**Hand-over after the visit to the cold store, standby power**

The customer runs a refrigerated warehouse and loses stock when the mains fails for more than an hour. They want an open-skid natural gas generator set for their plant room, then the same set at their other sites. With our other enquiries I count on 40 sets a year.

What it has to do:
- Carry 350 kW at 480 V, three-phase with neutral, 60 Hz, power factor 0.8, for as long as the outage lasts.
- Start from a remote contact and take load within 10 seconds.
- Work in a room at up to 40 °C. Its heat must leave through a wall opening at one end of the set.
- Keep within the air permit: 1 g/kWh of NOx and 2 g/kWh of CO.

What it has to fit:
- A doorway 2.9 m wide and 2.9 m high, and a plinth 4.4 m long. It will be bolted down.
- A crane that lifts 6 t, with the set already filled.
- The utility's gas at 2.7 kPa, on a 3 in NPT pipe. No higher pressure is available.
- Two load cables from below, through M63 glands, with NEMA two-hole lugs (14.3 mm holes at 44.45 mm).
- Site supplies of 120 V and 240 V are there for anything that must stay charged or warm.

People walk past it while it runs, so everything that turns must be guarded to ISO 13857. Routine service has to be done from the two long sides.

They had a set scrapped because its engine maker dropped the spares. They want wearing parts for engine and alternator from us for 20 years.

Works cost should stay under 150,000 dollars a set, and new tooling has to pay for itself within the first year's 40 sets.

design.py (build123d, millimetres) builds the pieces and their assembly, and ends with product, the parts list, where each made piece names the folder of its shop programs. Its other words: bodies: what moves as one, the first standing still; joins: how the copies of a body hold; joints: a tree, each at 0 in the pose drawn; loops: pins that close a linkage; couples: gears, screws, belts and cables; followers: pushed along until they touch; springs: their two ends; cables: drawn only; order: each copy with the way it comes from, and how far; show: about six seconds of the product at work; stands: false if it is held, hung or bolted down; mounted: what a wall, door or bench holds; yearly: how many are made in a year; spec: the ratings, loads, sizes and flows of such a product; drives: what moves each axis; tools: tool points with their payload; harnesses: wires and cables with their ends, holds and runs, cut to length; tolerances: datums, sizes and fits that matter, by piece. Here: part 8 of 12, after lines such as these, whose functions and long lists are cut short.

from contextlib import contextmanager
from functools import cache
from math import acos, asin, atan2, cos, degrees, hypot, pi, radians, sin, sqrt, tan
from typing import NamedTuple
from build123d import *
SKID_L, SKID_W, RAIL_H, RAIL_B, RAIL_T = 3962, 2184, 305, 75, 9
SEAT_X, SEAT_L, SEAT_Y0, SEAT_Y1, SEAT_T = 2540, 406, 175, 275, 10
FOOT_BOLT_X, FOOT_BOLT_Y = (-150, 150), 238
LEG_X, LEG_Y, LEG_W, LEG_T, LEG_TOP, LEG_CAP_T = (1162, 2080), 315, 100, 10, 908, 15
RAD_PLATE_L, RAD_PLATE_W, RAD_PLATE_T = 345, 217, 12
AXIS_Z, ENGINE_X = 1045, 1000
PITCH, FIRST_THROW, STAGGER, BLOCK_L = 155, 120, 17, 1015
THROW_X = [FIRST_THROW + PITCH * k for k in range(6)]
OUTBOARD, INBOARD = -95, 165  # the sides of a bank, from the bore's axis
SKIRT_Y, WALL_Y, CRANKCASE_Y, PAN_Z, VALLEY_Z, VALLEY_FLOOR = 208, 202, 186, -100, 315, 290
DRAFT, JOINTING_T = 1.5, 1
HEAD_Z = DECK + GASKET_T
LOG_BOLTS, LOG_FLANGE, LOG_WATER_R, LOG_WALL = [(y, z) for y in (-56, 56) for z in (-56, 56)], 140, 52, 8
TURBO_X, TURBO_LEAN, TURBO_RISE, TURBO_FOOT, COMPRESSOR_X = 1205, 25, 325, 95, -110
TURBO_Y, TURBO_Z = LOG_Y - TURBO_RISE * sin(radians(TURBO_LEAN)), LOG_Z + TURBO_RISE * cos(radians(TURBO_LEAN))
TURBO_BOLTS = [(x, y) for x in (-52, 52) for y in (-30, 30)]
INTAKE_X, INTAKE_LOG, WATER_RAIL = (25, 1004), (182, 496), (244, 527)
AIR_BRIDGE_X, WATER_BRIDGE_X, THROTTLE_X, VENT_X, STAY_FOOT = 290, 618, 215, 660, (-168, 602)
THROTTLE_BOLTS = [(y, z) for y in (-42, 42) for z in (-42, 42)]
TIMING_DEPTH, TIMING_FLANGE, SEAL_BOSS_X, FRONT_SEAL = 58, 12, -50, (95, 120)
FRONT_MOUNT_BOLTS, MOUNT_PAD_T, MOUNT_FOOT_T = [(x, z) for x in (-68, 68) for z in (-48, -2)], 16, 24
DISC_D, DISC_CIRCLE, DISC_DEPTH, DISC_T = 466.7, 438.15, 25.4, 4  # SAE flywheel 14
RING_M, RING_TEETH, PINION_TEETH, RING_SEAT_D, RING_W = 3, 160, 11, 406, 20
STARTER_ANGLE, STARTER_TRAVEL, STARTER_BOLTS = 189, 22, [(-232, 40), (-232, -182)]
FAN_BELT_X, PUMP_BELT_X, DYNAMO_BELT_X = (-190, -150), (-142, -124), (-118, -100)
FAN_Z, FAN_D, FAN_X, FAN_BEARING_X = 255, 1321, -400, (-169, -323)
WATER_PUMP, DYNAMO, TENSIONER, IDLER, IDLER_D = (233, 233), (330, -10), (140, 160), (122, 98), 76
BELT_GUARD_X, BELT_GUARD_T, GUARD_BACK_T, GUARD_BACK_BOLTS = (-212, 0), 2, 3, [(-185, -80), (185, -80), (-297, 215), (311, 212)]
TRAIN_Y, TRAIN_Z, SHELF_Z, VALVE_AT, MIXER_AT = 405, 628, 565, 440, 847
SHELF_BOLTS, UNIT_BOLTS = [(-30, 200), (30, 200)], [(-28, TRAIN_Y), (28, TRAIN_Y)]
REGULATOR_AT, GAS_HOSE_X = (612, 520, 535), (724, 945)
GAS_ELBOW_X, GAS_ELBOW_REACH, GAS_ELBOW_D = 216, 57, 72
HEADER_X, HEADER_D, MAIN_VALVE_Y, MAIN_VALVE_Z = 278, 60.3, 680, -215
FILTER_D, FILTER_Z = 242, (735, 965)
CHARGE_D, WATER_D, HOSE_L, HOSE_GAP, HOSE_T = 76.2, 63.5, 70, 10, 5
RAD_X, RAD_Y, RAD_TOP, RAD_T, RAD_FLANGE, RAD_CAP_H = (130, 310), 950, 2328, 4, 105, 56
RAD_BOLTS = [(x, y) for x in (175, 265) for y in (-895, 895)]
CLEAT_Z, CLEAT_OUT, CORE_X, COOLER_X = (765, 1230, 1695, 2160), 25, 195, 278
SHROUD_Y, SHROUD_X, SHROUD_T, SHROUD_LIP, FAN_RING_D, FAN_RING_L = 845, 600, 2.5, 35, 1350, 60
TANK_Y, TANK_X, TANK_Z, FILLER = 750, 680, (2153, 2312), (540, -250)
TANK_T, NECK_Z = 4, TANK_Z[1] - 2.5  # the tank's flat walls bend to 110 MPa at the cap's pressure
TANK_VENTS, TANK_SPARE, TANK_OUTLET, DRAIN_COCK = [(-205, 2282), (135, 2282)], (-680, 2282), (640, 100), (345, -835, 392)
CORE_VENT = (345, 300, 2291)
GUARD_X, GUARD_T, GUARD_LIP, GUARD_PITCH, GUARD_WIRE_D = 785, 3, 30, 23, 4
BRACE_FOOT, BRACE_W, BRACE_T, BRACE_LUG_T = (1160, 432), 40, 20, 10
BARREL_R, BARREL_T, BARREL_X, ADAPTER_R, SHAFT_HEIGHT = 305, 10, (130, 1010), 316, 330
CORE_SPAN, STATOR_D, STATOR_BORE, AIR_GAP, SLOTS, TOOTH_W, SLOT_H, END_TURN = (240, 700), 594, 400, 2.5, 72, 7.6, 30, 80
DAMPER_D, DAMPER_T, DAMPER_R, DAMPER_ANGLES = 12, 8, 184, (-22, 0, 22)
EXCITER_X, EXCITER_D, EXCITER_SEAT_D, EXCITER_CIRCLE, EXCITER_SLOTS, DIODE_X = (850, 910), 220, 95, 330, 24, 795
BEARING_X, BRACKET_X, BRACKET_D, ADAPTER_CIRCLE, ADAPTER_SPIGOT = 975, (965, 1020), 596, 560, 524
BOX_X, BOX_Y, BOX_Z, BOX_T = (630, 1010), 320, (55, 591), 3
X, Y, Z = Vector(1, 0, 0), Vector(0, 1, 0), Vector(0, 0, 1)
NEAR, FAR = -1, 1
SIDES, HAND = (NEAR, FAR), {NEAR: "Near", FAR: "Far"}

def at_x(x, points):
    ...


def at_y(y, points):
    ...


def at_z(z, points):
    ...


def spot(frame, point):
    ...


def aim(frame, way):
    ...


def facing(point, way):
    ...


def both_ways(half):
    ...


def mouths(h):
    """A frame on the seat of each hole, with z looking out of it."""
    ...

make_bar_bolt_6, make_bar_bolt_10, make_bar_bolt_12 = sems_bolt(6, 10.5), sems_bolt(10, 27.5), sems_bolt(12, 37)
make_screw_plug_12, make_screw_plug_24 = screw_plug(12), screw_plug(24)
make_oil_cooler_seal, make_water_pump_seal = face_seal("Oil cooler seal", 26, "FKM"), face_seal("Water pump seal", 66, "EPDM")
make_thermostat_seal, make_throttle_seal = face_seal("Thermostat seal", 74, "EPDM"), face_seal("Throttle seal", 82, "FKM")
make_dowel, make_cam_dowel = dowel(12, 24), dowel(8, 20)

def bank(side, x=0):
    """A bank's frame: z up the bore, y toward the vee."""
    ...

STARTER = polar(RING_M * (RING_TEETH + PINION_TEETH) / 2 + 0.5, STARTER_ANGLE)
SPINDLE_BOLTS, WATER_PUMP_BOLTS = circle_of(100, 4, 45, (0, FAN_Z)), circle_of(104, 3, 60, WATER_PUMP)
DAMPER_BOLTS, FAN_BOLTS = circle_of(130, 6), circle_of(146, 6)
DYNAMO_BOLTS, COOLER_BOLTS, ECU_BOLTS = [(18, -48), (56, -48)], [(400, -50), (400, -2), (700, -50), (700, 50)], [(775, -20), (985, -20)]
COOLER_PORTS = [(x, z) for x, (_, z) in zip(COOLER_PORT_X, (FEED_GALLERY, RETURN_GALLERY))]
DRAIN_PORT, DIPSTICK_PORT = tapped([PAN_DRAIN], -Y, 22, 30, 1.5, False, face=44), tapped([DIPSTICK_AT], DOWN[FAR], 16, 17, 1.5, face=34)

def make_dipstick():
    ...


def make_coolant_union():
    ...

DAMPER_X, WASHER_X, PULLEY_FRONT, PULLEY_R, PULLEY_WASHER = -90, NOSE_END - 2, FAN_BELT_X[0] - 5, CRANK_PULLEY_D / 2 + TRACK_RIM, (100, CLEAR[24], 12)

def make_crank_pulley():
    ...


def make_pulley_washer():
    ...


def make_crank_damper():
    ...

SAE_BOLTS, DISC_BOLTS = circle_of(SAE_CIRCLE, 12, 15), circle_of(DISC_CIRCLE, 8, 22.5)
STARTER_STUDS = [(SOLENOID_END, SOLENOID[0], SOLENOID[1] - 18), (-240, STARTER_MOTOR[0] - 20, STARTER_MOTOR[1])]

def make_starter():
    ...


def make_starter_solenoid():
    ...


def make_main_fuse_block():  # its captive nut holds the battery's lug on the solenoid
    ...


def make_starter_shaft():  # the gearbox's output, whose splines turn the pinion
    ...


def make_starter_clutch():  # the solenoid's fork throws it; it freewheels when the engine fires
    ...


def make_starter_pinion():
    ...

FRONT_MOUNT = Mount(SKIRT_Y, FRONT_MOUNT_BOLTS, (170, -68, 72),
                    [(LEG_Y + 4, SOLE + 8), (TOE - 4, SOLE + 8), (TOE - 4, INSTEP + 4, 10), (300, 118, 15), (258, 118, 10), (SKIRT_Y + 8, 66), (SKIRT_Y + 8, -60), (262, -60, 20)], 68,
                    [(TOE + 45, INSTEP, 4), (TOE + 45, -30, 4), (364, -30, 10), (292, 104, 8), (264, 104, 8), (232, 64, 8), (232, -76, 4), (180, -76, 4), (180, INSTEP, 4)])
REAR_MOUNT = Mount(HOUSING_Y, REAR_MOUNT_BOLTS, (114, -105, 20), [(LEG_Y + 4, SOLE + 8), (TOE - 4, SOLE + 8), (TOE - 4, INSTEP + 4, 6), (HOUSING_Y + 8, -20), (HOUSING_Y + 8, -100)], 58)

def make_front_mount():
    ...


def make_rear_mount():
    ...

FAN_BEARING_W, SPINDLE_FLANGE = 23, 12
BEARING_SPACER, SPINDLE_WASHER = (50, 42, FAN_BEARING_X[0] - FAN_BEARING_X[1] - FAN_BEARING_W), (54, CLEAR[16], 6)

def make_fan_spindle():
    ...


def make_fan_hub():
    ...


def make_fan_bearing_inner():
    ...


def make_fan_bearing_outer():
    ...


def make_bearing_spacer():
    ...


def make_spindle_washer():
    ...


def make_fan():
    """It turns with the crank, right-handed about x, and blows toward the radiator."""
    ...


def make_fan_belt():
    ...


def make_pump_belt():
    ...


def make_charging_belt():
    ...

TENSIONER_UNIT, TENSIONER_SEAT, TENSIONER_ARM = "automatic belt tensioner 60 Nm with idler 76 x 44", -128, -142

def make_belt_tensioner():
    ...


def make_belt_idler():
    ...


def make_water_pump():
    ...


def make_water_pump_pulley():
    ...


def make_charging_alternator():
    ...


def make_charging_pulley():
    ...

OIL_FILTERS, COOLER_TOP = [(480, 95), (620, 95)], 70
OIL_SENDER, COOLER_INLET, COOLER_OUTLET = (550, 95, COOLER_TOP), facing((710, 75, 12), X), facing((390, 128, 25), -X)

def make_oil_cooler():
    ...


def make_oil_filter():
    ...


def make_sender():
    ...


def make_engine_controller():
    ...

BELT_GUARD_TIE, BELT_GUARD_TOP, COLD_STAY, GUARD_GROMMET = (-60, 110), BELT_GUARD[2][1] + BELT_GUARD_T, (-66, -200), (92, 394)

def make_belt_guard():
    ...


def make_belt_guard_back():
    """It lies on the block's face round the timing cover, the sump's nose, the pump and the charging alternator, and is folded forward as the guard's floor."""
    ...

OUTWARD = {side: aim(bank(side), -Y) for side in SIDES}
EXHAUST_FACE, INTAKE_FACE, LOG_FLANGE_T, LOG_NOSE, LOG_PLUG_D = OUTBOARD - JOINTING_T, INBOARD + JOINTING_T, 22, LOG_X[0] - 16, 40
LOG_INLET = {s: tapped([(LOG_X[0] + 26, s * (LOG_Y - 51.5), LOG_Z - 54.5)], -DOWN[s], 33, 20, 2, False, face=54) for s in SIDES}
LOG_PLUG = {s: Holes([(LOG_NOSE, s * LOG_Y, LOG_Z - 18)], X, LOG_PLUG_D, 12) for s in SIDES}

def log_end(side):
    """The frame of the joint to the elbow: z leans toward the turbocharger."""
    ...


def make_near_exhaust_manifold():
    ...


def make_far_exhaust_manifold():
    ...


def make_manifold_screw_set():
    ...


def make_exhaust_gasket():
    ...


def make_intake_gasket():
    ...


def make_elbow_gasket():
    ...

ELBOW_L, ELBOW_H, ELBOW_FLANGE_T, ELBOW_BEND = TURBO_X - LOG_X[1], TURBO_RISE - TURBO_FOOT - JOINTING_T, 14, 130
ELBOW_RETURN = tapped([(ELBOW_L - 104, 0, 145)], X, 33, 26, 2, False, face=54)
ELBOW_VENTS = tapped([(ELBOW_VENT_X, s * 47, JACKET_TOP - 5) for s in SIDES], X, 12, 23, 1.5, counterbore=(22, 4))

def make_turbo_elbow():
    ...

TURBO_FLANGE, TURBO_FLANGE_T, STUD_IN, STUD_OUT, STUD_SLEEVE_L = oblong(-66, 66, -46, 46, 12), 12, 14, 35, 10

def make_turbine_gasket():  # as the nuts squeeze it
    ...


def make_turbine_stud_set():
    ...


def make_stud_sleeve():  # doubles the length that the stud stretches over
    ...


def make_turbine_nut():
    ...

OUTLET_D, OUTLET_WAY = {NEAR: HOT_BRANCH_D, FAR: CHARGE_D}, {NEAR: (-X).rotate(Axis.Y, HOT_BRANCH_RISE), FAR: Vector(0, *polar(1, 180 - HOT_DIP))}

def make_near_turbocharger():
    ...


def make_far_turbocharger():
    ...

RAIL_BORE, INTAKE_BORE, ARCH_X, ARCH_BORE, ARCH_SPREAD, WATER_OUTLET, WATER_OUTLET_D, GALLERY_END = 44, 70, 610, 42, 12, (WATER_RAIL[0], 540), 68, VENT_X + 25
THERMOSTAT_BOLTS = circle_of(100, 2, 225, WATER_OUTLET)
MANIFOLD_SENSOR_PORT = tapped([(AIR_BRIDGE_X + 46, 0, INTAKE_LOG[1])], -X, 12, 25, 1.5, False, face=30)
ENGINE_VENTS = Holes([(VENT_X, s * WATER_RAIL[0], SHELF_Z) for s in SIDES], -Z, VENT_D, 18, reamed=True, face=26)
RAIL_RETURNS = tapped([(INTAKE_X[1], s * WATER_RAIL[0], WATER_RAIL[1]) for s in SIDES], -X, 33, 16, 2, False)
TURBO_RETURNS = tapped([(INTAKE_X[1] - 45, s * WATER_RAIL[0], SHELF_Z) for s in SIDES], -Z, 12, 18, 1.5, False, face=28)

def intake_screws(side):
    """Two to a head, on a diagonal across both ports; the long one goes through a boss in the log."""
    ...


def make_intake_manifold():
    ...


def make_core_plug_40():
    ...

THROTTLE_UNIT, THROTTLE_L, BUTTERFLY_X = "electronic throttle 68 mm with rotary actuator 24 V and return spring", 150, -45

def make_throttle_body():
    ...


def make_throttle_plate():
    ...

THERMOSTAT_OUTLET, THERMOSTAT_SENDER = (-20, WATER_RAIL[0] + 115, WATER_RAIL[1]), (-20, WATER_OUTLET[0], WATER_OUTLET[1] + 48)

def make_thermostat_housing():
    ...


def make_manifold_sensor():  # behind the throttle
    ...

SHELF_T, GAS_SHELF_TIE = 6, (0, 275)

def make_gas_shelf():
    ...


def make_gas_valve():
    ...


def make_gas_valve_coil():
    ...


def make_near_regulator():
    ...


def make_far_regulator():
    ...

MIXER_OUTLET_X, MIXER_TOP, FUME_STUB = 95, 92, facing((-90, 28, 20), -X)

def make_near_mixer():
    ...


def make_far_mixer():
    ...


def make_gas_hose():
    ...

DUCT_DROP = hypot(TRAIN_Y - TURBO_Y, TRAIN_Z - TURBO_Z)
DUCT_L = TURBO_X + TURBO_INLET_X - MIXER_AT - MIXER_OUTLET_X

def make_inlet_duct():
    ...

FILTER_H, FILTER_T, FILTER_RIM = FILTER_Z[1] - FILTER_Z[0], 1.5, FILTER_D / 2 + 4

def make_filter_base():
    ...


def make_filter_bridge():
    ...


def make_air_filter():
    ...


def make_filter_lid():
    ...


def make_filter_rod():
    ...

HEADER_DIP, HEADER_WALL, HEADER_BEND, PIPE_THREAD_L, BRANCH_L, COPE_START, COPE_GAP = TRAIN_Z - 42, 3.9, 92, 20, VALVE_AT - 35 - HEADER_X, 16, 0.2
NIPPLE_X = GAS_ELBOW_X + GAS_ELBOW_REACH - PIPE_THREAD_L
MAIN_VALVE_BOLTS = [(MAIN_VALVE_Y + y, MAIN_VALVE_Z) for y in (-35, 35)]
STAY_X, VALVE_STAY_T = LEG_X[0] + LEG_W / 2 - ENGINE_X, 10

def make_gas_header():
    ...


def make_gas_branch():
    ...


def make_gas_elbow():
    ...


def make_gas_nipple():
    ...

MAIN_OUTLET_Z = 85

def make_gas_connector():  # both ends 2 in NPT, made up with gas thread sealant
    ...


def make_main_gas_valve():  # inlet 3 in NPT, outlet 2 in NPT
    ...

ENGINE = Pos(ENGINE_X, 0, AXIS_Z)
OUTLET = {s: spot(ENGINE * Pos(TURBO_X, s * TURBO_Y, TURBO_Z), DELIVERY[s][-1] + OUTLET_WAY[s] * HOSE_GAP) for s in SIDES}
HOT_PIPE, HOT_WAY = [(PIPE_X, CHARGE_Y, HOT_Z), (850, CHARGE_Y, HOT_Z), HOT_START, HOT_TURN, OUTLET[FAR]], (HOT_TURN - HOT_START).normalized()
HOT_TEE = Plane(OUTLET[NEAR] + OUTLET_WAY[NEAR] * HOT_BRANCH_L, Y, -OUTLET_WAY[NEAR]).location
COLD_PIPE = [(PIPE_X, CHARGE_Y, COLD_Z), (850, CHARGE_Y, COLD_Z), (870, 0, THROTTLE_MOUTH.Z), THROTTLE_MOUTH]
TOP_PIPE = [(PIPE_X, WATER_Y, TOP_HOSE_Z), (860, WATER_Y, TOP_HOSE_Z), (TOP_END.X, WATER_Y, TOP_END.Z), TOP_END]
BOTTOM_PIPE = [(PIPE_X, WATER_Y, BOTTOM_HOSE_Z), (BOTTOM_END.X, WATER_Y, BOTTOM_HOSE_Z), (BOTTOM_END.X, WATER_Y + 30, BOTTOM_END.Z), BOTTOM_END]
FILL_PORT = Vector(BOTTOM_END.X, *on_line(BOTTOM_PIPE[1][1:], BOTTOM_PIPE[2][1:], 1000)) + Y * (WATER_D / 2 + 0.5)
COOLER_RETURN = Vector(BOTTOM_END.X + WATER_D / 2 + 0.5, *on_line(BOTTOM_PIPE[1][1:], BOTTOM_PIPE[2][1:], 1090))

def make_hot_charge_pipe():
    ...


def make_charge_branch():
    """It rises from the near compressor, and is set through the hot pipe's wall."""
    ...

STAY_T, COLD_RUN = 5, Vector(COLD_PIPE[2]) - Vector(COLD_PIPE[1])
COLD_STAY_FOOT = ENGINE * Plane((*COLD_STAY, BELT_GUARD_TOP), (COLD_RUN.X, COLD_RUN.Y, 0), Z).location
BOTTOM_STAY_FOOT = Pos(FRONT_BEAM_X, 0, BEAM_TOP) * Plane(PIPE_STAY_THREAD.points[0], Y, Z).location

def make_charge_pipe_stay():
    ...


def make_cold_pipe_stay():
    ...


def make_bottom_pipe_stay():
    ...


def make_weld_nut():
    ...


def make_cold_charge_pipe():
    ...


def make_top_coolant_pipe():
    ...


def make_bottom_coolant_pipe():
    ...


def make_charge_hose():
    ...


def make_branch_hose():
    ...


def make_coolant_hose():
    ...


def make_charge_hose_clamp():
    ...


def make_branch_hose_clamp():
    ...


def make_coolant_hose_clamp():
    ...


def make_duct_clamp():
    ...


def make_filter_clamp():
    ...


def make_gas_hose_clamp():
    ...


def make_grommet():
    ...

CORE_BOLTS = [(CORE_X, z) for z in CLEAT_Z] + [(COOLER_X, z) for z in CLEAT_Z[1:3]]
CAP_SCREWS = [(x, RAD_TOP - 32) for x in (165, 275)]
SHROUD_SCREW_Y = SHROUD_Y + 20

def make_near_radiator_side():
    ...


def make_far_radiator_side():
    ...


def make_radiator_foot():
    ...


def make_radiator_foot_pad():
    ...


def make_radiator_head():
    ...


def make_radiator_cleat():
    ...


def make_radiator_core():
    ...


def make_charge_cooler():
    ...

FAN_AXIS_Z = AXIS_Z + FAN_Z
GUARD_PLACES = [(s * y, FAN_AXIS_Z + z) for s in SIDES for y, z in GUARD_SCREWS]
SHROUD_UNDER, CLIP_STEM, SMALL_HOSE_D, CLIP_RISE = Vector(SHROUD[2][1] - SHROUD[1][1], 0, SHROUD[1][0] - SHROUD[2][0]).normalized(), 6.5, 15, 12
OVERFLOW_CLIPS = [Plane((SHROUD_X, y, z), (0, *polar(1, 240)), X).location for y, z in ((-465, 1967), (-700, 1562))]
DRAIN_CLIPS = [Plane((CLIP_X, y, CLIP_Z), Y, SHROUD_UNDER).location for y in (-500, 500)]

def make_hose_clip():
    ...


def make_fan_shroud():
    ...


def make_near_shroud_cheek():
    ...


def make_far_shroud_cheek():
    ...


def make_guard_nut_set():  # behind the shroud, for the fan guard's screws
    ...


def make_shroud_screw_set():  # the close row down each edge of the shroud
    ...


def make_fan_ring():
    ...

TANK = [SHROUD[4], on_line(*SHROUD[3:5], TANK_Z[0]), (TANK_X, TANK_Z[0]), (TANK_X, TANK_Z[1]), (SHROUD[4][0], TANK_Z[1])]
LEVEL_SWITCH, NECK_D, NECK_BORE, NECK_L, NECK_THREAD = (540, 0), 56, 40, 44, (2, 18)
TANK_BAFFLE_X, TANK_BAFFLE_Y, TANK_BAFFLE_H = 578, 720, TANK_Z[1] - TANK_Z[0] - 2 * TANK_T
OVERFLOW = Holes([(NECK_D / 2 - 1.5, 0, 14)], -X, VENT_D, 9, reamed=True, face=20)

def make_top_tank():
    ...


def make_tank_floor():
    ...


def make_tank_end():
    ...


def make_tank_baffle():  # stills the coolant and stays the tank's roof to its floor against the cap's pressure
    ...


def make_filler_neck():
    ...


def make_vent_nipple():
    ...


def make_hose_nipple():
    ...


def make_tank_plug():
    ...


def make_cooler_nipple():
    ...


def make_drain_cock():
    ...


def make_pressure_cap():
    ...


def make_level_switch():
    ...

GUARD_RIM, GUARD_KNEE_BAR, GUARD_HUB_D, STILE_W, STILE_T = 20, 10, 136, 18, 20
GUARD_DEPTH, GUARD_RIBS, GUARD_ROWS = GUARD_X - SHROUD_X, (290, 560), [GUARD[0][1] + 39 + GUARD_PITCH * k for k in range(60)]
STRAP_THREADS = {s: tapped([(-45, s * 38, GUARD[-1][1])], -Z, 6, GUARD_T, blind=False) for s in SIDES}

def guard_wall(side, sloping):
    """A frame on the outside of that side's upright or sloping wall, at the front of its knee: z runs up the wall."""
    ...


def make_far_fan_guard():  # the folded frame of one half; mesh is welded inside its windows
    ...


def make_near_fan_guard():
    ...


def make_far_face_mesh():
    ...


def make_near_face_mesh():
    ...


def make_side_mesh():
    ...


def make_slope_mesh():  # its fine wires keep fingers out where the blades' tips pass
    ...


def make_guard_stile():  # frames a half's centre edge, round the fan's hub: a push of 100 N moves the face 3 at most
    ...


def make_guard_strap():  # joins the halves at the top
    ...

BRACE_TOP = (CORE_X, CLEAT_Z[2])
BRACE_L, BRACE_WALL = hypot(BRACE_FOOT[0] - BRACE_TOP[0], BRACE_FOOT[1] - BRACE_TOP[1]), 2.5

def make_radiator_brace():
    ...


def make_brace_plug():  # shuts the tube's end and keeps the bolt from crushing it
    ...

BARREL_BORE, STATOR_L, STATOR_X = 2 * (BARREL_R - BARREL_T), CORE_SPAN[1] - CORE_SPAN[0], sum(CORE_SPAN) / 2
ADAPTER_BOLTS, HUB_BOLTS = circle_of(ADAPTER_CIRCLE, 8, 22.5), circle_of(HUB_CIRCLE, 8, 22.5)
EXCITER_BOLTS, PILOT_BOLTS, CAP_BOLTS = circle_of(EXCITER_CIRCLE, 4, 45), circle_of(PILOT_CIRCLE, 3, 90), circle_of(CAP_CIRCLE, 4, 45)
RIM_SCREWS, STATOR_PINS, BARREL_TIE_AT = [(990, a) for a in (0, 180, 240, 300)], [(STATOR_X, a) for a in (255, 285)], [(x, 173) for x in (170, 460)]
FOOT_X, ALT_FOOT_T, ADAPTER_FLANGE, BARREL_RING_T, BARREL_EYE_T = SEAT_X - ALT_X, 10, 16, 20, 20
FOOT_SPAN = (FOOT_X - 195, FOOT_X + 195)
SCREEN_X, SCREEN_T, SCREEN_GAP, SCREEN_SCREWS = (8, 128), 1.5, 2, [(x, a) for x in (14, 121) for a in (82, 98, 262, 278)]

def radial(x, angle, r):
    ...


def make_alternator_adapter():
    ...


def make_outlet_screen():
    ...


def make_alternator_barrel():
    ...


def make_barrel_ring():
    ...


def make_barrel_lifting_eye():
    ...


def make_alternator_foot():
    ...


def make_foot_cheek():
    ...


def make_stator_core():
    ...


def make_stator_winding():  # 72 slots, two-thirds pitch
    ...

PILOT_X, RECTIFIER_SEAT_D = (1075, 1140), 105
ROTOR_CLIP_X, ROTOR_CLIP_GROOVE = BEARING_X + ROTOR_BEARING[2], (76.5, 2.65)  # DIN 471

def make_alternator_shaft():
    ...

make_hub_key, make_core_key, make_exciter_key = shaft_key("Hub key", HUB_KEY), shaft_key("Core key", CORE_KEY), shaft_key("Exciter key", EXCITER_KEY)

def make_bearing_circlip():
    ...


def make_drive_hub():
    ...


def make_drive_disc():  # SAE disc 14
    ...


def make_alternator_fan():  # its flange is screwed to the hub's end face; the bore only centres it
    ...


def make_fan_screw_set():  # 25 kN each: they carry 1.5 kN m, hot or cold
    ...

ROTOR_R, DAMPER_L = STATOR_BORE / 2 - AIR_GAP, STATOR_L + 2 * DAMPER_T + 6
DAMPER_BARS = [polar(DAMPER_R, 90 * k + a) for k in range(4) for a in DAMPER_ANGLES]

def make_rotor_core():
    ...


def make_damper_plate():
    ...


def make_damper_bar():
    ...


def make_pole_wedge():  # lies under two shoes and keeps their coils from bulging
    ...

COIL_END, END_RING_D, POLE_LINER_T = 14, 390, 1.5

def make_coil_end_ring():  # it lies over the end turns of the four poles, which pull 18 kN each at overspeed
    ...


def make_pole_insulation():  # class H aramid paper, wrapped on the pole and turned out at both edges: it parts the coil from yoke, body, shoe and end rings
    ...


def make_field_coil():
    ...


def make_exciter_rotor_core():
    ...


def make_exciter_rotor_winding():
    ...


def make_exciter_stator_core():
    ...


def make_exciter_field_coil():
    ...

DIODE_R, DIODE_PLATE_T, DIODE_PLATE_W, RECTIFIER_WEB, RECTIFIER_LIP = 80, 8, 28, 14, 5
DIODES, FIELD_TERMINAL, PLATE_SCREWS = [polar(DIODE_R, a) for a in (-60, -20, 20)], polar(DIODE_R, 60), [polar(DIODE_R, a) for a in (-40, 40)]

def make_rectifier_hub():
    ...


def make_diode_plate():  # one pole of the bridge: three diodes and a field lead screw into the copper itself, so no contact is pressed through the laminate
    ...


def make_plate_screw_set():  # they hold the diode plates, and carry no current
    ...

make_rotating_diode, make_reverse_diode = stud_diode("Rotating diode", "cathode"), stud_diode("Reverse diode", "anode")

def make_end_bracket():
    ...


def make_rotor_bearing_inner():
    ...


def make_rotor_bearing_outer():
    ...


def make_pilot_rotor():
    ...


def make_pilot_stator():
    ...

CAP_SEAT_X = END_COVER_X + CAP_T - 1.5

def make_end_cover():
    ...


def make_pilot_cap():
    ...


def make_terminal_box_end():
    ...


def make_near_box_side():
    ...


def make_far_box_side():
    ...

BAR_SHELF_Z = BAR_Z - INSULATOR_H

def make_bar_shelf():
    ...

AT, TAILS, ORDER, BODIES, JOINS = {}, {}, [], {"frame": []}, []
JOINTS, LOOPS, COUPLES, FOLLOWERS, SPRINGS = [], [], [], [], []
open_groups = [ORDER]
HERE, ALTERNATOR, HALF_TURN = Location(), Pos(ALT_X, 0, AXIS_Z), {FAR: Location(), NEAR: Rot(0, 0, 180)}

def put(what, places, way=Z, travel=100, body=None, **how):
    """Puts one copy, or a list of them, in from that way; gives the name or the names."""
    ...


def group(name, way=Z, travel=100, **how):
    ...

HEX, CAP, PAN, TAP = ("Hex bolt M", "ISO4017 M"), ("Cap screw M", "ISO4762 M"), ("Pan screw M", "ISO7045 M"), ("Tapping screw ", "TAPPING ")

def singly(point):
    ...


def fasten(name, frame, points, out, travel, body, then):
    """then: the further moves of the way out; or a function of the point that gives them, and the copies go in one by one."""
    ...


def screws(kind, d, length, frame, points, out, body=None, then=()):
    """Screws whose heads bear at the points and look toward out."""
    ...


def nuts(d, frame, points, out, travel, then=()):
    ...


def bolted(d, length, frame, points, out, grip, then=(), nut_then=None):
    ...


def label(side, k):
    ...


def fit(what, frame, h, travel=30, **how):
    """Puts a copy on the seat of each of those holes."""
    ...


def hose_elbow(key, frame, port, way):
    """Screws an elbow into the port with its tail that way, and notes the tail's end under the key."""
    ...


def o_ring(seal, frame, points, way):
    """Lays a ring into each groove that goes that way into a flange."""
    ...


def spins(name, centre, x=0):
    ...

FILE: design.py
def build_accessories():
    for side in SIDES:
        for make, x, mount in zip((make_front_mount, make_rear_mount), LEG_X, (FRONT_MOUNT, REAR_MOUNT)):
            place = Pos(x, 0, AXIS_Z) * HALF_TURN[side]
            put(make, place, side * Y)
            screws(HEX, 12, 35, place, at_y(mount.wall + MOUNT_PAD_T, mount.bolts), Y)
    starter = ENGINE * Pos(BLOCK_L, *STARTER)
    with group("starter", path=[-X * 70, -Y * 200]):
        put(make_starter, starter)
        put(make_starter_solenoid, starter, -X)
        put(make_main_fuse_block, starter * Pos(STARTER_STUDS[0]), -X, 20)
        shaft, _, pinion = (put(make, starter, X, 60, make.piece.lower()) for make in (make_starter_shaft, make_starter_clutch, make_starter_pinion))
    screws(CAP, 12, 30, ENGINE, at_x(BLOCK_L - 14, STARTER_BOLTS), -X, then=lambda p: [Z * 15] if p.Z > 0 else [])
    JOINTS.append({"name": "starter throw", "type": "slide", "on": "frame", "moves": "starter clutch", "at": starter.position, "axis": X, "range": [-STARTER_TRAVEL, 0]})
    JOINTS.append({"name": "starter pinion", "type": "hinge", "on": "starter clutch", "moves": "starter pinion", "at": starter.position, "axis": X})
    spins("starter shaft", STARTER, BLOCK_L)
    COUPLES.append({"follows": "starter pinion", "drive": "crank", "ratio": -RING_TEETH / PINION_TEETH, "between": [pinion, "Ring gear-1"]})
    COUPLES.append({"follows": "starter shaft", "drive": "starter pinion", "ratio": 1, "between": [shaft, pinion], "unit": True})
    flank = ENGINE * Pos(0, SKIRT_Y, 0)
    with group("oil cooler", Y):
        put(make_oil_cooler, flank)
        o_ring(make_oil_cooler_seal, flank, at_y(0, COOLER_PORTS), Y)
    put(make_engine_controller, flank, Y)
    screws(HEX, 10, 25, flank, at_y(12, COOLER_BOLTS + ECU_BOLTS), Y)
    put(make_oil_filter, [flank * Pos(x, y, -20) for x, y in OIL_FILTERS], -Z, 25)
    put(make_sender, flank * Pos(OIL_SENDER), Z, 12)
    fit(make_dipstick, AT["Oil pan"][0], DIPSTICK_PORT, 240)
    with group("charging rotor", Y):
        put(make_charging_alternator, ENGINE * Pos(0, *DYNAMO))
        put(make_charging_pulley, ENGINE * Pos(0, *DYNAMO), -X, 70, "charging rotor")
    screws(HEX, 10, 25, flank, at_y(12, DYNAMO_BOLTS), Y, then=[-Z * 20, Y * 20])
    spins("charging rotor", DYNAMO, -80)
    with group("belt guard", -X, 220):
        guard = put(make_belt_guard, ENGINE)
        put(make_weld_nut, ENGINE * facing((*COLD_STAY, BELT_GUARD_TOP - BELT_GUARD_T), -Z), -Z, 20, weld=guard)
        back = put(make_belt_guard_back, ENGINE, X, 220, weld=guard)
        put(make_grommet, ENGINE * facing((-GUARD_BACK_T, *GUARD_GROMMET), X), X, 15, snap=back)
    screws(HEX, 8, 16, ENGINE, at_x(-GUARD_BACK_T, GUARD_BACK_BOLTS), -X)
    with group("crank pulley", -X, 190):
        put(make_crank_pulley, ENGINE, body="crank")
        put(make_crank_damper, ENGINE * Pos(DAMPER_X, 0, 0), X, 70, "crank")
        screws(HEX, 10, 25, ENGINE, at_x(DAMPER_X + 10, DAMPER_BOLTS), X, "crank")
    put(make_pulley_washer, ENGINE * facing((WASHER_X, 0, 0), -X), -X, 100, "crank")
    screws(HEX, 24, 55, ENGINE, [(WASHER_X - PULLEY_WASHER[2], 0, 0)], -X, "crank")
    with group("belt tensioner", -X):
        put(make_belt_tensioner, ENGINE * Pos(0, *TENSIONER))
        idler = put(make_belt_idler, ENGINE * Pos(0, *IDLER), -X, 30, "belt idler")
    screws(HEX, 12, 90, ENGINE, [(TENSIONER_SEAT, *TENSIONER)], -X)
    spins("belt idler", IDLER, FAN_BELT_X[1])
    pump = ENGINE * Pos(0, *WATER_PUMP)
    with group("water pump", -X, 220):
        put(make_water_pump, pump)
        put(make_water_pump_pulley, pump, -X, 70, "water pump")
        o_ring(make_water_pump_seal, pump, [(0, 0, 0)], -X)
    screws(CAP, 10, 25, ENGINE, at_x(-12, WATER_PUMP_BOLTS), -X, then=lambda p: [(p - Vector(-12, *WATER_PUMP)) / 2, -X * 200])
    spins("water pump", WATER_PUMP, -80)
    fan = ENGINE * Pos(0, 0, FAN_Z)
    put(make_fan_spindle, fan, -X, 200)
    screws(HEX, 10, 30, ENGINE, at_x(-TIMING_DEPTH - SPINDLE_FLANGE, SPINDLE_BOLTS), -X)
    with group("fan hub", -X, 200):
        hub = put(make_fan_hub, fan, body="fan")
        for x, way in zip(FAN_BEARING_X, (X, -X)):
            if way == -X:
                put(make_bearing_spacer, fan * facing((x + 23, 0, 0), X), way, 240)
            put(make_fan_bearing_outer, fan * facing((x, 0, 0), X), way, 110, "fan", press=hub)
            along_with(put(make_fan_bearing_inner, fan * facing((x, 0, 0), X)))
    put(make_spindle_washer, fan * facing((FAN_BEARING_X[1], 0, 0), -X), -X)
    screws(HEX, 16, 35, fan, [(FAN_BEARING_X[1] - 6, 0, 0)], -X)
    put(make_fan, fan * Pos(FAN_X, 0, 0), -X, 100, "fan")
    screws(HEX, 10, 25, fan, at_x(FAN_X - 8, FAN_BOLTS), -X, "fan")
    spins("fan", (0, FAN_Z), FAN_BEARING_X[0])
    for make, name, wheel in ((make_charging_belt, "charging rotor", "Charging pulley-1"), (make_pump_belt, "water pump", "Water pump pulley-1"), (make_fan_belt, "fan", hub)):
        COUPLES.append({"follows": name, "drive": "crank", "between": [wheel, "Crank pulley-1"], "belt": put(make, ENGINE, in_place="wound")})
    COUPLES.append({"follows": "belt idler", "drive": "crank", "between": [idler, "Crank pulley-1"], "belt": "Fan belt-1"})


def along_with(name):
    """That copy goes in together with the one before it."""
    open_groups[-1].pop()
    open_groups[-1][-1]["put"].append(name)


def past_bridges(x, inward):
    """The further way out of an intake screw that lies under the manifold's throttle flange or one of its bridges."""
    if min(abs(x - AIR_BRIDGE_X), abs(x - WATER_BRIDGE_X)) < 30:
        return [X * 60, inward, Z * 200]
    return [inward] if THROTTLE_X < x < AIR_BRIDGE_X else []


def build_manifolds():
    for side, log in zip(SIDES, (make_near_exhaust_manifold, make_far_exhaust_manifold)):
        out, middle, elbow = OUTWARD[side], ENGINE * bank(side, sum(THROW_X) / 6 + side * STAGGER), ENGINE * log_end(side)
        put(make_exhaust_gasket, middle * Pos(0, OUTBOARD, HEAD_Z) * Rot(90, 0, 0), out)
        put(make_intake_gasket, middle * Pos(0, INTAKE_FACE, HEAD_Z) * Rot(90, 0, 0), -out)
        casting = put(log, ENGINE, out)
        put(make_manifold_screw_set, middle * Pos(0, 0, HEAD_Z), out, 132)
        put(make_core_plug_40, ENGINE * mouths(LOG_PLUG[side])[0] * Pos(0, 0, -11), -X, 14, press=casting)
        hose_elbow(("log", side), ENGINE, LOG_INLET[side], X)
        put(make_elbow_gasket, elbow, side * Y, 200)
        with group(f"turbo elbow {label(side, 0)[0]}", side * Y, 200):
            put(make_turbo_elbow, elbow)
            hose_elbow(("turbo elbow", side), elbow, ELBOW_RETURN, -side * Y)
            for make, mouth in zip((make_screw_plug_12, make_coolant_union), mouths(ELBOW_VENTS)[::side]):
                put(make, elbow * mouth, -X, 30)
        screws(CAP, 10, 30, elbow, at_x(ELBOW_FLANGE_T, LOG_BOLTS), X, then=lambda p: [Y * p.Y])
    intake = put(make_intake_manifold, ENGINE, Z, 250)
    for side in SIDES:
        short, long = intake_screws(side)
        screws(CAP, 10, 30, ENGINE, short.points, -short.way, then=lambda p: past_bridges(p.X, -side * Y * 60))
        screws(CAP, 10, 120, ENGINE, long.points, -long.way)
        hose_elbow(("rail", side), ENGINE, RAIL_RETURNS._replace(points=[RAIL_RETURNS.points[side == FAR]]), -Z)
    fit(make_coolant_union, ENGINE, TURBO_RETURNS)
    fit(make_vent_nipple, ENGINE, ENGINE_VENTS, press=intake)
    for side, turbo in zip(SIDES, (make_near_turbocharger, make_far_turbocharger)):
        seat = ENGINE * log_end(side) * Pos(ELBOW_L, 0, ELBOW_H)
        put(make_turbine_stud_set, seat, aim(seat, Z), 20)
        put(make_turbine_gasket, seat, aim(seat, Z), 40)
        put(turbo, ENGINE * Pos(TURBO_X, side * TURBO_Y, TURBO_Z), aim(seat, Z))
        for make, z in ((make_stud_sleeve, JOINTING_T + TURBO_FLANGE_T), (make_turbine_nut, JOINTING_T + TURBO_FLANGE_T + STUD_SLEEVE_L)):
            fasten(make, seat, at_z(z, TURBO_BOLTS), Z, STUD_OUT + 0.5 - z, None, lambda p: [Y * p.Y * 4])
    throttle = ENGINE * Pos(THROTTLE_X, 0, INTAKE_LOG[1])
    with group("throttle", path=[-X * 3, Z * 150]):
        put(make_throttle_body, throttle)
        along_with(put(make_throttle_plate, throttle * Pos(BUTTERFLY_X, 0, 0), body="throttle"))
        o_ring(make_throttle_seal, throttle, [(0, 0, 0)], -X)
    screws(CAP, 8, 25, throttle, at_x(-10, THROTTLE_BOLTS), -X, then=[-X * 160])
    JOINTS.append({"name": "throttle", "type": "hinge", "on": "frame", "moves": "throttle", "at": spot(throttle, (BUTTERFLY_X, 0, 0)), "axis": Y, "range": [0, 80]})
    with group("thermostat", path=[-X * 3, Z * 100]):
        put(make_thermostat_housing, ENGINE)
        o_ring(make_thermostat_seal, ENGINE, [(INTAKE_X[0], *WATER_OUTLET)], -X)
    screws(CAP, 8, 100, ENGINE, at_x(-62, THERMOSTAT_BOLTS), -X)
    put(make_sender, ENGINE * Pos(THERMOSTAT_SENDER), Z, 20)
    fit(make_manifold_sensor, ENGINE, MANIFOLD_SENSOR_PORT, 40)


def clamps(make, frame, stations, *gripped):
    return put(make, [frame * Pos(0, 0, z) for z in stations], in_place="opened", clamp=list(gripped))

def build_gas_train():
    valves = {}
    for side, mixer in ((NEAR, make_near_mixer), (FAR, make_far_mixer)):
        place, shelf = ENGINE * Pos(MIXER_AT, side * TRAIN_Y, TRAIN_Z), ENGINE * Pos(MIXER_AT, 0, SHELF_Z) * HALF_TURN[side]
        duct = place * Pos(MIXER_OUTLET_X, 0, 0) * Rot(-side * degrees(atan2(TRAIN_Y - TURBO_Y, TRAIN_Z - TURBO_Z)), 0, 0)
        hose = put(make_inlet_duct, duct, -X, 25, clamp=f"{HAND[side]} turbocharger-1")
        with group(f"mixer {label(side, 0)[0]}", path=[-X * 25, Z * 200]):
            body = put(mixer, place, clamp=hose)
            put(make_gas_shelf, shelf, -Z)
            screws(HEX, 8, 16, shelf, at_z(0, UNIT_BOLTS), -Z)
        screws(HEX, 8, 20, shelf, at_z(SHELF_T, SHELF_BOLTS), Z)
        for x, z in ((-12, 0), (DUCT_L + 12, -DUCT_DROP)):
            clamps(make_duct_clamp, duct * Plane((x, 0, z), Z, X).location, [0], hose)
        foot = ENGINE * Pos(MIXER_AT, side * TRAIN_Y, FILTER_Z[0])
        with group(f"filter base {label(side, 0)[0]}"):
            base = put(make_filter_base, foot, press=body)
            put(make_filter_bridge, foot * Pos(0, 0, 1.5), weld=base)
        clamps(make_filter_clamp, foot, [-32], base)
        put(make_filter_rod, foot * Pos(0, 0, 248))
        put(make_air_filter, foot * Pos(0, 0, 1.5), Z, 260)
        put(make_filter_lid, foot * Pos(0, 0, FILTER_H))
        nuts(8, foot, [(0, 0, FILTER_H)], Z, 20)
    hoses = {s: ENGINE * Plane((GAS_HOSE_X[0], s * REGULATOR_AT[1], REGULATOR_AT[2]), -Z, X).location for s in SIDES}
    with group("gas train", path=[-X * 22, Z * 300]):
        header = put(make_gas_header, ENGINE)
        put(make_gas_branch, ENGINE * Pos(HEADER_X, TRAIN_Y, TRAIN_Z), X, weld=header)
        put(make_gas_elbow, ENGINE * Pos(GAS_ELBOW_X, -TRAIN_Y, TRAIN_Z), -Y, 30)
        put(make_gas_nipple, ENGINE * facing((NIPPLE_X, -TRAIN_Y, TRAIN_Z), X), X, 30)
        for side, regulator in ((NEAR, make_near_regulator), (FAR, make_far_regulator)):
            place, valves[side] = ENGINE * Pos(VALVE_AT, side * TRAIN_Y, TRAIN_Z), ENGINE * Pos(VALVE_AT, 0, SHELF_Z) * HALF_TURN[side]
            put(make_gas_valve_coil, place * Pos(0, 0, 94) * HALF_TURN[side], Z, 80, clamp=put(make_gas_valve, place, X, 30))
            put(make_gas_hose, hoses[side], X, 35, clamp=[put(regulator, place, X, 30), f"{HAND[side]} mixer-1"])
            put(make_gas_shelf, valves[side], -Z)
            screws(HEX, 8, 16, valves[side], at_z(0, UNIT_BOLTS), -Z)
    for k, side in enumerate(SIDES):
        screws(HEX, 8, 20, valves[side], at_z(SHELF_T, SHELF_BOLTS), Z)
        clamps(make_gas_hose_clamp, hoses[side], [10, GAS_HOSE_X[1] - GAS_HOSE_X[0] - 10], f"Gas hose-{k + 1}")
    main = ENGINE * Pos(HEADER_X, MAIN_VALVE_Y, MAIN_VALVE_Z)
    put(make_gas_connector, main * Pos(0, 0, MAIN_OUTLET_Z - PIPE_THREAD_L), -Z, 40)
    put(make_main_gas_valve, main, -Z, 200)
    screws(HEX, 10, 25, ENGINE, at_x(STAY_X, MAIN_VALVE_BOLTS), -X)


def by_window(shift):
    """The way along the axis, and out through the nearest of the adapter's six windows."""
    return lambda p: [X * shift, radial(0, degrees(atan2(p.Z, p.Y)) // 60 * 60 + 30, 1)[1] * (ADAPTER_R + 30 - hypot(p.Y, p.Z))]


def build_alternator():
    a = ALTERNATOR
    barrel = put(make_alternator_barrel, a)
    put(make_barrel_ring, a * Pos(BARREL_X[0], 0, 0), -X, 30, weld=barrel)
    put(make_barrel_lifting_eye, a * Pos(STATOR_X + 40, 0, 0), weld=barrel)
    for side in SIDES:
        foot = put(make_alternator_foot, a * Pos(FOOT_X, 0, -SHAFT_HEIGHT) * HALF_TURN[side], -Z, weld=barrel)
        put(make_foot_cheek, [a * Pos(x, 0, 0) * HALF_TURN[side] for x in (FOOT_SPAN[0] - 5, FOOT_SPAN[1] + 5)], -Z, 200, weld=[barrel, foot])
    ends = put(make_terminal_box_end, [a * Pos(x, 0, 0) for x in (BOX_X[0], BOX_X[1] - BOX_T)], Z, 300, weld=barrel)
    put(make_bar_shelf, a * Pos(0, 0, BAR_SHELF_Z), Z, 250, weld=ends)
    put(make_near_box_side, a, -Y, weld=ends)
    put(make_far_box_side, a, Y, weld=ends)
    with group("wound stator", X, 900):
        put(make_stator_winding, a, in_place="wound", glue=put(make_stator_core, a, press=barrel))
    for point, way in (radial(*place, BARREL_R) for place in STATOR_PINS):
        put(make_dowel, a * facing(point, -way), way, 30, press=barrel)
    with group("rotor", -X, 1200):
        shaft = put(make_alternator_shaft, a, body="crank")
        put(make_core_key, a, Z, 30, "crank")
        with group("pole wheel", X, 980):
            core = put(make_rotor_core, a, body="crank")
            plates = [put(make_damper_plate, a * Pos(x, 0, 0), way, 20, "crank") for x, way in ((CORE_SPAN[0] - DAMPER_T, -X), (CORE_SPAN[1], X))]
            put(make_damper_bar, [a * facing((STATOR_X - DAMPER_L / 2, y, z), X) for y, z in DAMPER_BARS], X, 500, "crank", weld=plates)
            poles = [a * Pos(STATOR_X, 0, 0) * Rot(90 * k, 0, 0) for k in range(4)]
            liners = put(make_pole_insulation, poles, body="crank", in_place="wound", glue=core)
            for pole, liner in zip(poles, liners):
                put(make_field_coil, pole, body="crank", in_place="wound", glue=liner)
            put(make_pole_wedge, [a * Rot(90 * k, 0, 0) for k in range(4)], X, 530, "crank", glue=core)
            for s in SIDES:
                put(make_coil_end_ring, a * Plane((STATOR_X + s * (STATOR_L / 2 + COIL_END), 0, 0), Y, s * X).location, s * X, 60, "crank", glue=liners)
        JOINS.append([core, shaft, "press"])
        with group("rectifier", X, 380):
            hub = a * Pos(DIODE_X, 0, 0) * Rot(-45, 0, 0)
            put(make_rectifier_hub, hub, body="crank", press=shaft)
            put(make_diode_plate, [hub, hub * Pos(-DIODE_PLATE_T, 0, 0) * HALF_TURN[NEAR]], -X, 15, "crank")
            put(make_plate_screw_set, hub, X, 35, "crank")
            for diode, side in ((make_rotating_diode, FAR), (make_reverse_diode, NEAR)):
                put(diode, [hub * facing((-DIODE_PLATE_T, side * y, z), -X) for y, z in DIODES], -X, 45, "crank")
            fasten(make_bar_bolt_6, hub, at_x(-DIODE_PLATE_T, both_ways([FIELD_TERMINAL])), -X, 14, "crank", [])
        put(make_exciter_key, a, Z, 200, "crank")
        with group("exciter rotor", X, 330):
            put(make_exciter_rotor_winding, a, body="crank", in_place="wound", glue=put(make_exciter_rotor_core, a, body="crank", press=shaft))
        put(make_rotor_bearing_inner, a * facing((BEARING_X, 0, 0), X), X, 180, "crank", press=shaft)
        along_with(put(make_rotor_bearing_outer, a * facing((BEARING_X, 0, 0), X)))
        put(make_bearing_circlip, a * facing((ROTOR_CLIP_X + 0.05, 0, 0), X), X, 140, "crank", snap=shaft)
        put(make_hub_key, a, Z, 30, "crank")
        with group("hub and fan", -X, 160):
            hub = put(make_drive_hub, a, body="crank", press=shaft)
            put(make_alternator_fan, a, X, 80, "crank", press=hub)
            put(make_fan_screw_set, a, X, 70, "crank")
    with group("end bracket", X, 330):
        put(make_end_bracket, a, press="Rotor bearing outer-1")
        with group("exciter stator", -X):
            core = put(make_exciter_stator_core, a)
            put(make_exciter_field_coil, [a * Pos(sum(EXCITER_X) / 2, 0, 0) * Rot(45 * k, 0, 0) for k in range(8)], in_place="wound", glue=core)
        screws(CAP, 10, 80, a, at_x(EXCITER_X[0], EXCITER_BOLTS), -X)
    for point, way in (radial(*place, BARREL_R) for place in RIM_SCREWS):
        screws(HEX, 10, 25, a, [point], way)
    put(make_alternator_adapter, a, -X, 170)
    screws(HEX, 12, 35, a, at_x(BARREL_X[0] - ADAPTER_FLANGE, ADAPTER_BOLTS), -X, then=by_window(-12))
    for k in (1, 0):
        put(make_drive_disc, a * Pos(k * DISC_T / 2 - DISC_DEPTH, 0, 0), -X, 20, "crank")
    screws(HEX, 16, 35, a, at_x(-DISC_DEPTH, HUB_BOLTS), -X, "crank")
    put(make_pilot_rotor, a * facing((PILOT_X[0], 0, 0), X), X, 130, "crank", press=shaft)
    put(make_spindle_washer, a * facing((PILOT_X[1], 0, 0), X), X, 20, "crank")
    screws(HEX, 16, 35, a, [(PILOT_X[1] + SPINDLE_WASHER[2], 0, 0)], X, "crank")
    along_with(put(make_pilot_stator, a))
    screws(CAP, 6, 20, a, at_x(BRACKET_X[1] + 8, PILOT_BOLTS), X)
    put(make_end_cover, a, X, 150)
    put(make_pilot_cap, a, X)
    screws(CAP, 6, 16, a, at_x(CAP_SEAT_X, CAP_BOLTS), X)


def couple_alternator():
    a = ALTERNATOR
    screws(HEX, 10, 35, a, at_x(ADAPTER_FLANGE, SAE_BOLTS), X, then=by_window(12))
    screws(HEX, 12, 25, a, at_x(DISC_T - DISC_DEPTH, DISC_BOLTS), X, "crank", then=by_window(46))
    bolted(20, 45, a, [(FOOT_X + x, s * FOOT_BOLT_Y, ALT_FOOT_T - SHAFT_HEIGHT) for x in FOOT_BOLT_X for s in SIDES], Z, ALT_FOOT_T + SEAT_T, then=singly)
    for side in SIDES:
        put(make_outlet_screen, a * Rot(90 + 90 * side, 0, 0), path=[side * Y * 220, side * Y * 60 - Z * 90, side * Y * 40 - Z * 110, side * Y * 400])
    for x, angle in SCREEN_SCREWS:
        point, way = radial(x, angle, ADAPTER_R + SCREEN_T)
        screws(CAP, 5, 10, a, [point], way)


def build_radiator():
    with group("radiator", -X, 800):
        foot = put(make_radiator_foot, Pos(0, 0, RAIL_H))
        for side, make in zip(SIDES, (make_near_radiator_side, make_far_radiator_side)):
            put(make_radiator_foot_pad, Pos(0, side * RAD_BOLTS[1][1], RAIL_H + RAD_T), weld=foot)
            post = put(make, Pos(0, side * RAD_Y, 0), weld=foot)
            put(make_radiator_cleat, [Pos(0, side * (RAD_Y + CLEAT_OUT / 2), z) for z in CLEAT_Z], side * Y, weld=post)
        put(make_radiator_core, HERE, Z, 2000)
        along_with(put(make_charge_cooler, HERE))
        for side in SIDES:
            screws(HEX, 10, 50, HERE, at_y(side * (RAD_Y + CLEAT_OUT), [p for p in CORE_BOLTS if p != BRACE_TOP]), side * Y)
        put(make_radiator_head, Pos(0, 0, RAD_TOP) * Rot(180, 0, 0))
        for side in SIDES:
            screws(HEX, 6, 12, HERE, at_y(side * (RAD_Y + RAD_T), CAP_SCREWS), side * Y)
        with group("shroud", X, 320):
            shroud = put(make_fan_shroud, HERE)
            put(make_guard_nut_set, HERE, -X, 320, weld=shroud)
            for side, make in zip(SIDES, (make_near_shroud_cheek, make_far_shroud_cheek)):
                put(make, Pos(0, side * SHROUD_Y, 0), side * Y, weld=shroud)
            put(make_fan_ring, facing((SHROUD_X, 0, FAN_AXIS_Z), -X), X, weld=shroud)
            with group("top tank"):
                floor = put(make_tank_floor, HERE, weld=shroud)
                baffle = put(make_tank_baffle, Pos(TANK_BAFFLE_X, 0, TANK_Z[0] + TANK_T), weld=floor)
                tank = put(make_top_tank, HERE, weld=[floor, baffle])
                for side in SIDES:
                    put(make_tank_end, Pos(0, side * (TANK_Y + TANK_T / 2), 0), side * Y, weld=[tank, floor])
                neck = put(make_filler_neck, Pos(*FILLER, NECK_Z), weld=tank)
                put(make_vent_nipple, [facing(p, X) for p in at_x(TANK_X, TANK_VENTS)], X, weld=tank)
                put(make_tank_plug, facing((TANK_X, *TANK_SPARE), X), X, weld=tank)
                put(make_vent_nipple, facing((TANK[0][0], *CORE_VENT[1:]), -X), -X, weld=tank)
                put(make_hose_nipple, facing((*TANK_OUTLET, TANK_Z[0]), -Z), -Z, weld=floor)
                fit(make_vent_nipple, AT["Filler neck"][0], OVERFLOW, press=neck)
        put(make_hose_clip, DRAIN_CLIPS, SHROUD_UNDER, 15, press=shroud)
        put(make_drain_cock, Plane(DRAIN_COCK, X, -Y).location, -Y, 30)
        put(make_shroud_screw_set, [Pos(RAD_X[1] + SHROUD_T, s * SHROUD_SCREW_Y, 0) for s in SIDES], X, 14)
        put(make_pressure_cap, Pos(*FILLER, NECK_Z + NECK_L))
        put(make_level_switch, Pos(*LEVEL_SWITCH, TANK_Z[1]))
    screws(HEX, 16, 35, HERE, at_z(RAIL_H - RAD_PLATE_T, RAD_BOLTS), -Z)
    centre = Pos(GUARD_X, 0, FAN_AXIS_Z)
    for side, guard, mesh in zip(SIDES, (make_near_fan_guard, make_far_fan_guard), (make_near_face_mesh, make_far_face_mesh)):
        with group(f"{HAND[side].lower()} fan guard", side * Y, 1000):
            frame, behind = put(guard, centre), GUARD_T + GUARD_WIRE_D / 2
            face = put(mesh, centre * Pos(-behind, 0, 0), -X, 200, weld=frame)
            for sloping, make in enumerate((make_side_mesh, make_slope_mesh)):
                put(make, centre * guard_wall(side, sloping) * Pos(-GUARD_DEPTH / 2, -side * behind, 0) * HALF_TURN[side], -X, 200, weld=frame)
            put(make_guard_stile, centre * Pos(-GUARD_T - GUARD_WIRE_D - STILE_T / 2, 0, 0) * HALF_TURN[side], -X, 200, weld=[frame, face])
        face = side * (RAD_Y + CLEAT_OUT + BRACE_T)
        brace = Pos(BRACE_TOP[0], face - side * BRACE_T / 2, BRACE_TOP[1]) * Rot(0, degrees(atan2(BRACE_TOP[1] - BRACE_FOOT[1], BRACE_FOOT[0] - BRACE_TOP[0])), 0)
        with group(f"{HAND[side].lower()} brace", side * Y):
            tube = put(make_radiator_brace, brace)
            for x, way in ((0, -X), (BRACE_L, X)):
                put(make_brace_plug, brace * Pos(x, 0, 0), aim(brace, way), 50, weld=tube)
        screws(HEX, 10, 70, HERE, at_y(face, [BRACE_TOP]), side * Y)
        bolted(10, 45, HERE, at_y(face, [BRACE_FOOT]), side * Y, BRACE_T + BRACE_LUG_T)
    screws(HEX, 6, 16, HERE, at_x(SHROUD_X + GUARD_T, GUARD_PLACES), X)
    put(make_guard_strap, centre, Z, 30)
    screws(HEX, 6, 12, centre * Pos(0, 0, GUARD_T), [h.points[0] for h in STRAP_THREADS.values()], Z)
    put(make_hose_clip, OVERFLOW_CLIPS, X, 15, press=shroud)


def build_pipes():
    """The hoses are pushed back on their stubs, the pipe is laid between, and the hoses are drawn over its ends."""
    charge, coolant = (make_charge_hose, make_charge_hose_clamp, [12, HOSE_L - 12]), (make_coolant_hose, make_coolant_hose_clamp, [HOSE_L / 2])
    for make, way, kind, entry in ((make_bottom_coolant_pipe, BOTTOM_PIPE, coolant, [Y * 150]), (make_cold_charge_pipe, COLD_PIPE, charge, [Z * 450]),
                                   (make_top_coolant_pipe, TOP_PIPE, coolant, [Y * 500]), (make_hot_charge_pipe, HOT_PIPE, charge, [Z * 300])):
        ends = [(way[0], way[1]), (way[-1], way[-2]), *[(OUTLET[NEAR], HOT_TEE.position)] * (way is HOT_PIPE)]
        kinds = [kind, kind, (make_branch_hose, make_branch_hose_clamp, charge[2])]
        frames = [facing(end, Vector(end) - Vector(before)) * Pos(0, 0, (HOSE_GAP - HOSE_L) / 2) for end, before in ends]
        hoses = [put(hose, frame, aim(frame, -Z), 45) for frame, (hose, _, _) in zip(frames, kinds)]
        with group(make.piece.lower(), path=entry, aside={name: list(aim(frame, Z) * 35) for name, frame in zip(hoses, frames)}):
            tubes = [put(make, HERE)] * 2
            if way is BOTTOM_PIPE:
                put(make_hose_nipple, facing(FILL_PORT, Y), Y, weld=tubes[0])
                put(make_cooler_nipple, facing(COOLER_RETURN, X), X, weld=tubes[0])
                put(make_bottom_pipe_stay, BOTTOM_STAY_FOOT, X, weld=tubes[0])
            if way is COLD_PIPE:
                put(make_cold_pipe_stay, COLD_STAY_FOOT, X, weld=tubes[0])
            if way is HOT_PIPE:
                put(make_charge_pipe_stay, ENGINE * Pos(WATER_BRIDGE_X, *STAY_FOOT), -Y, weld=tubes[0])
                tubes.append(put(make_charge_branch, HOT_TEE, -OUTLET_WAY[NEAR], weld=tubes[0]))
        for name, frame, tube, (_, clamp, stations) in zip(hoses, frames, tubes, kinds):
            JOINS.append([name, tube, "clamp"])
            clamps(clamp, frame, stations, name)
    for stay in ("Bottom pipe stay", "Cold pipe stay", "Charge pipe stay"):
        screws(HEX, 8, 20, AT[stay][0], [(0, 0, STAY_T)], Z)
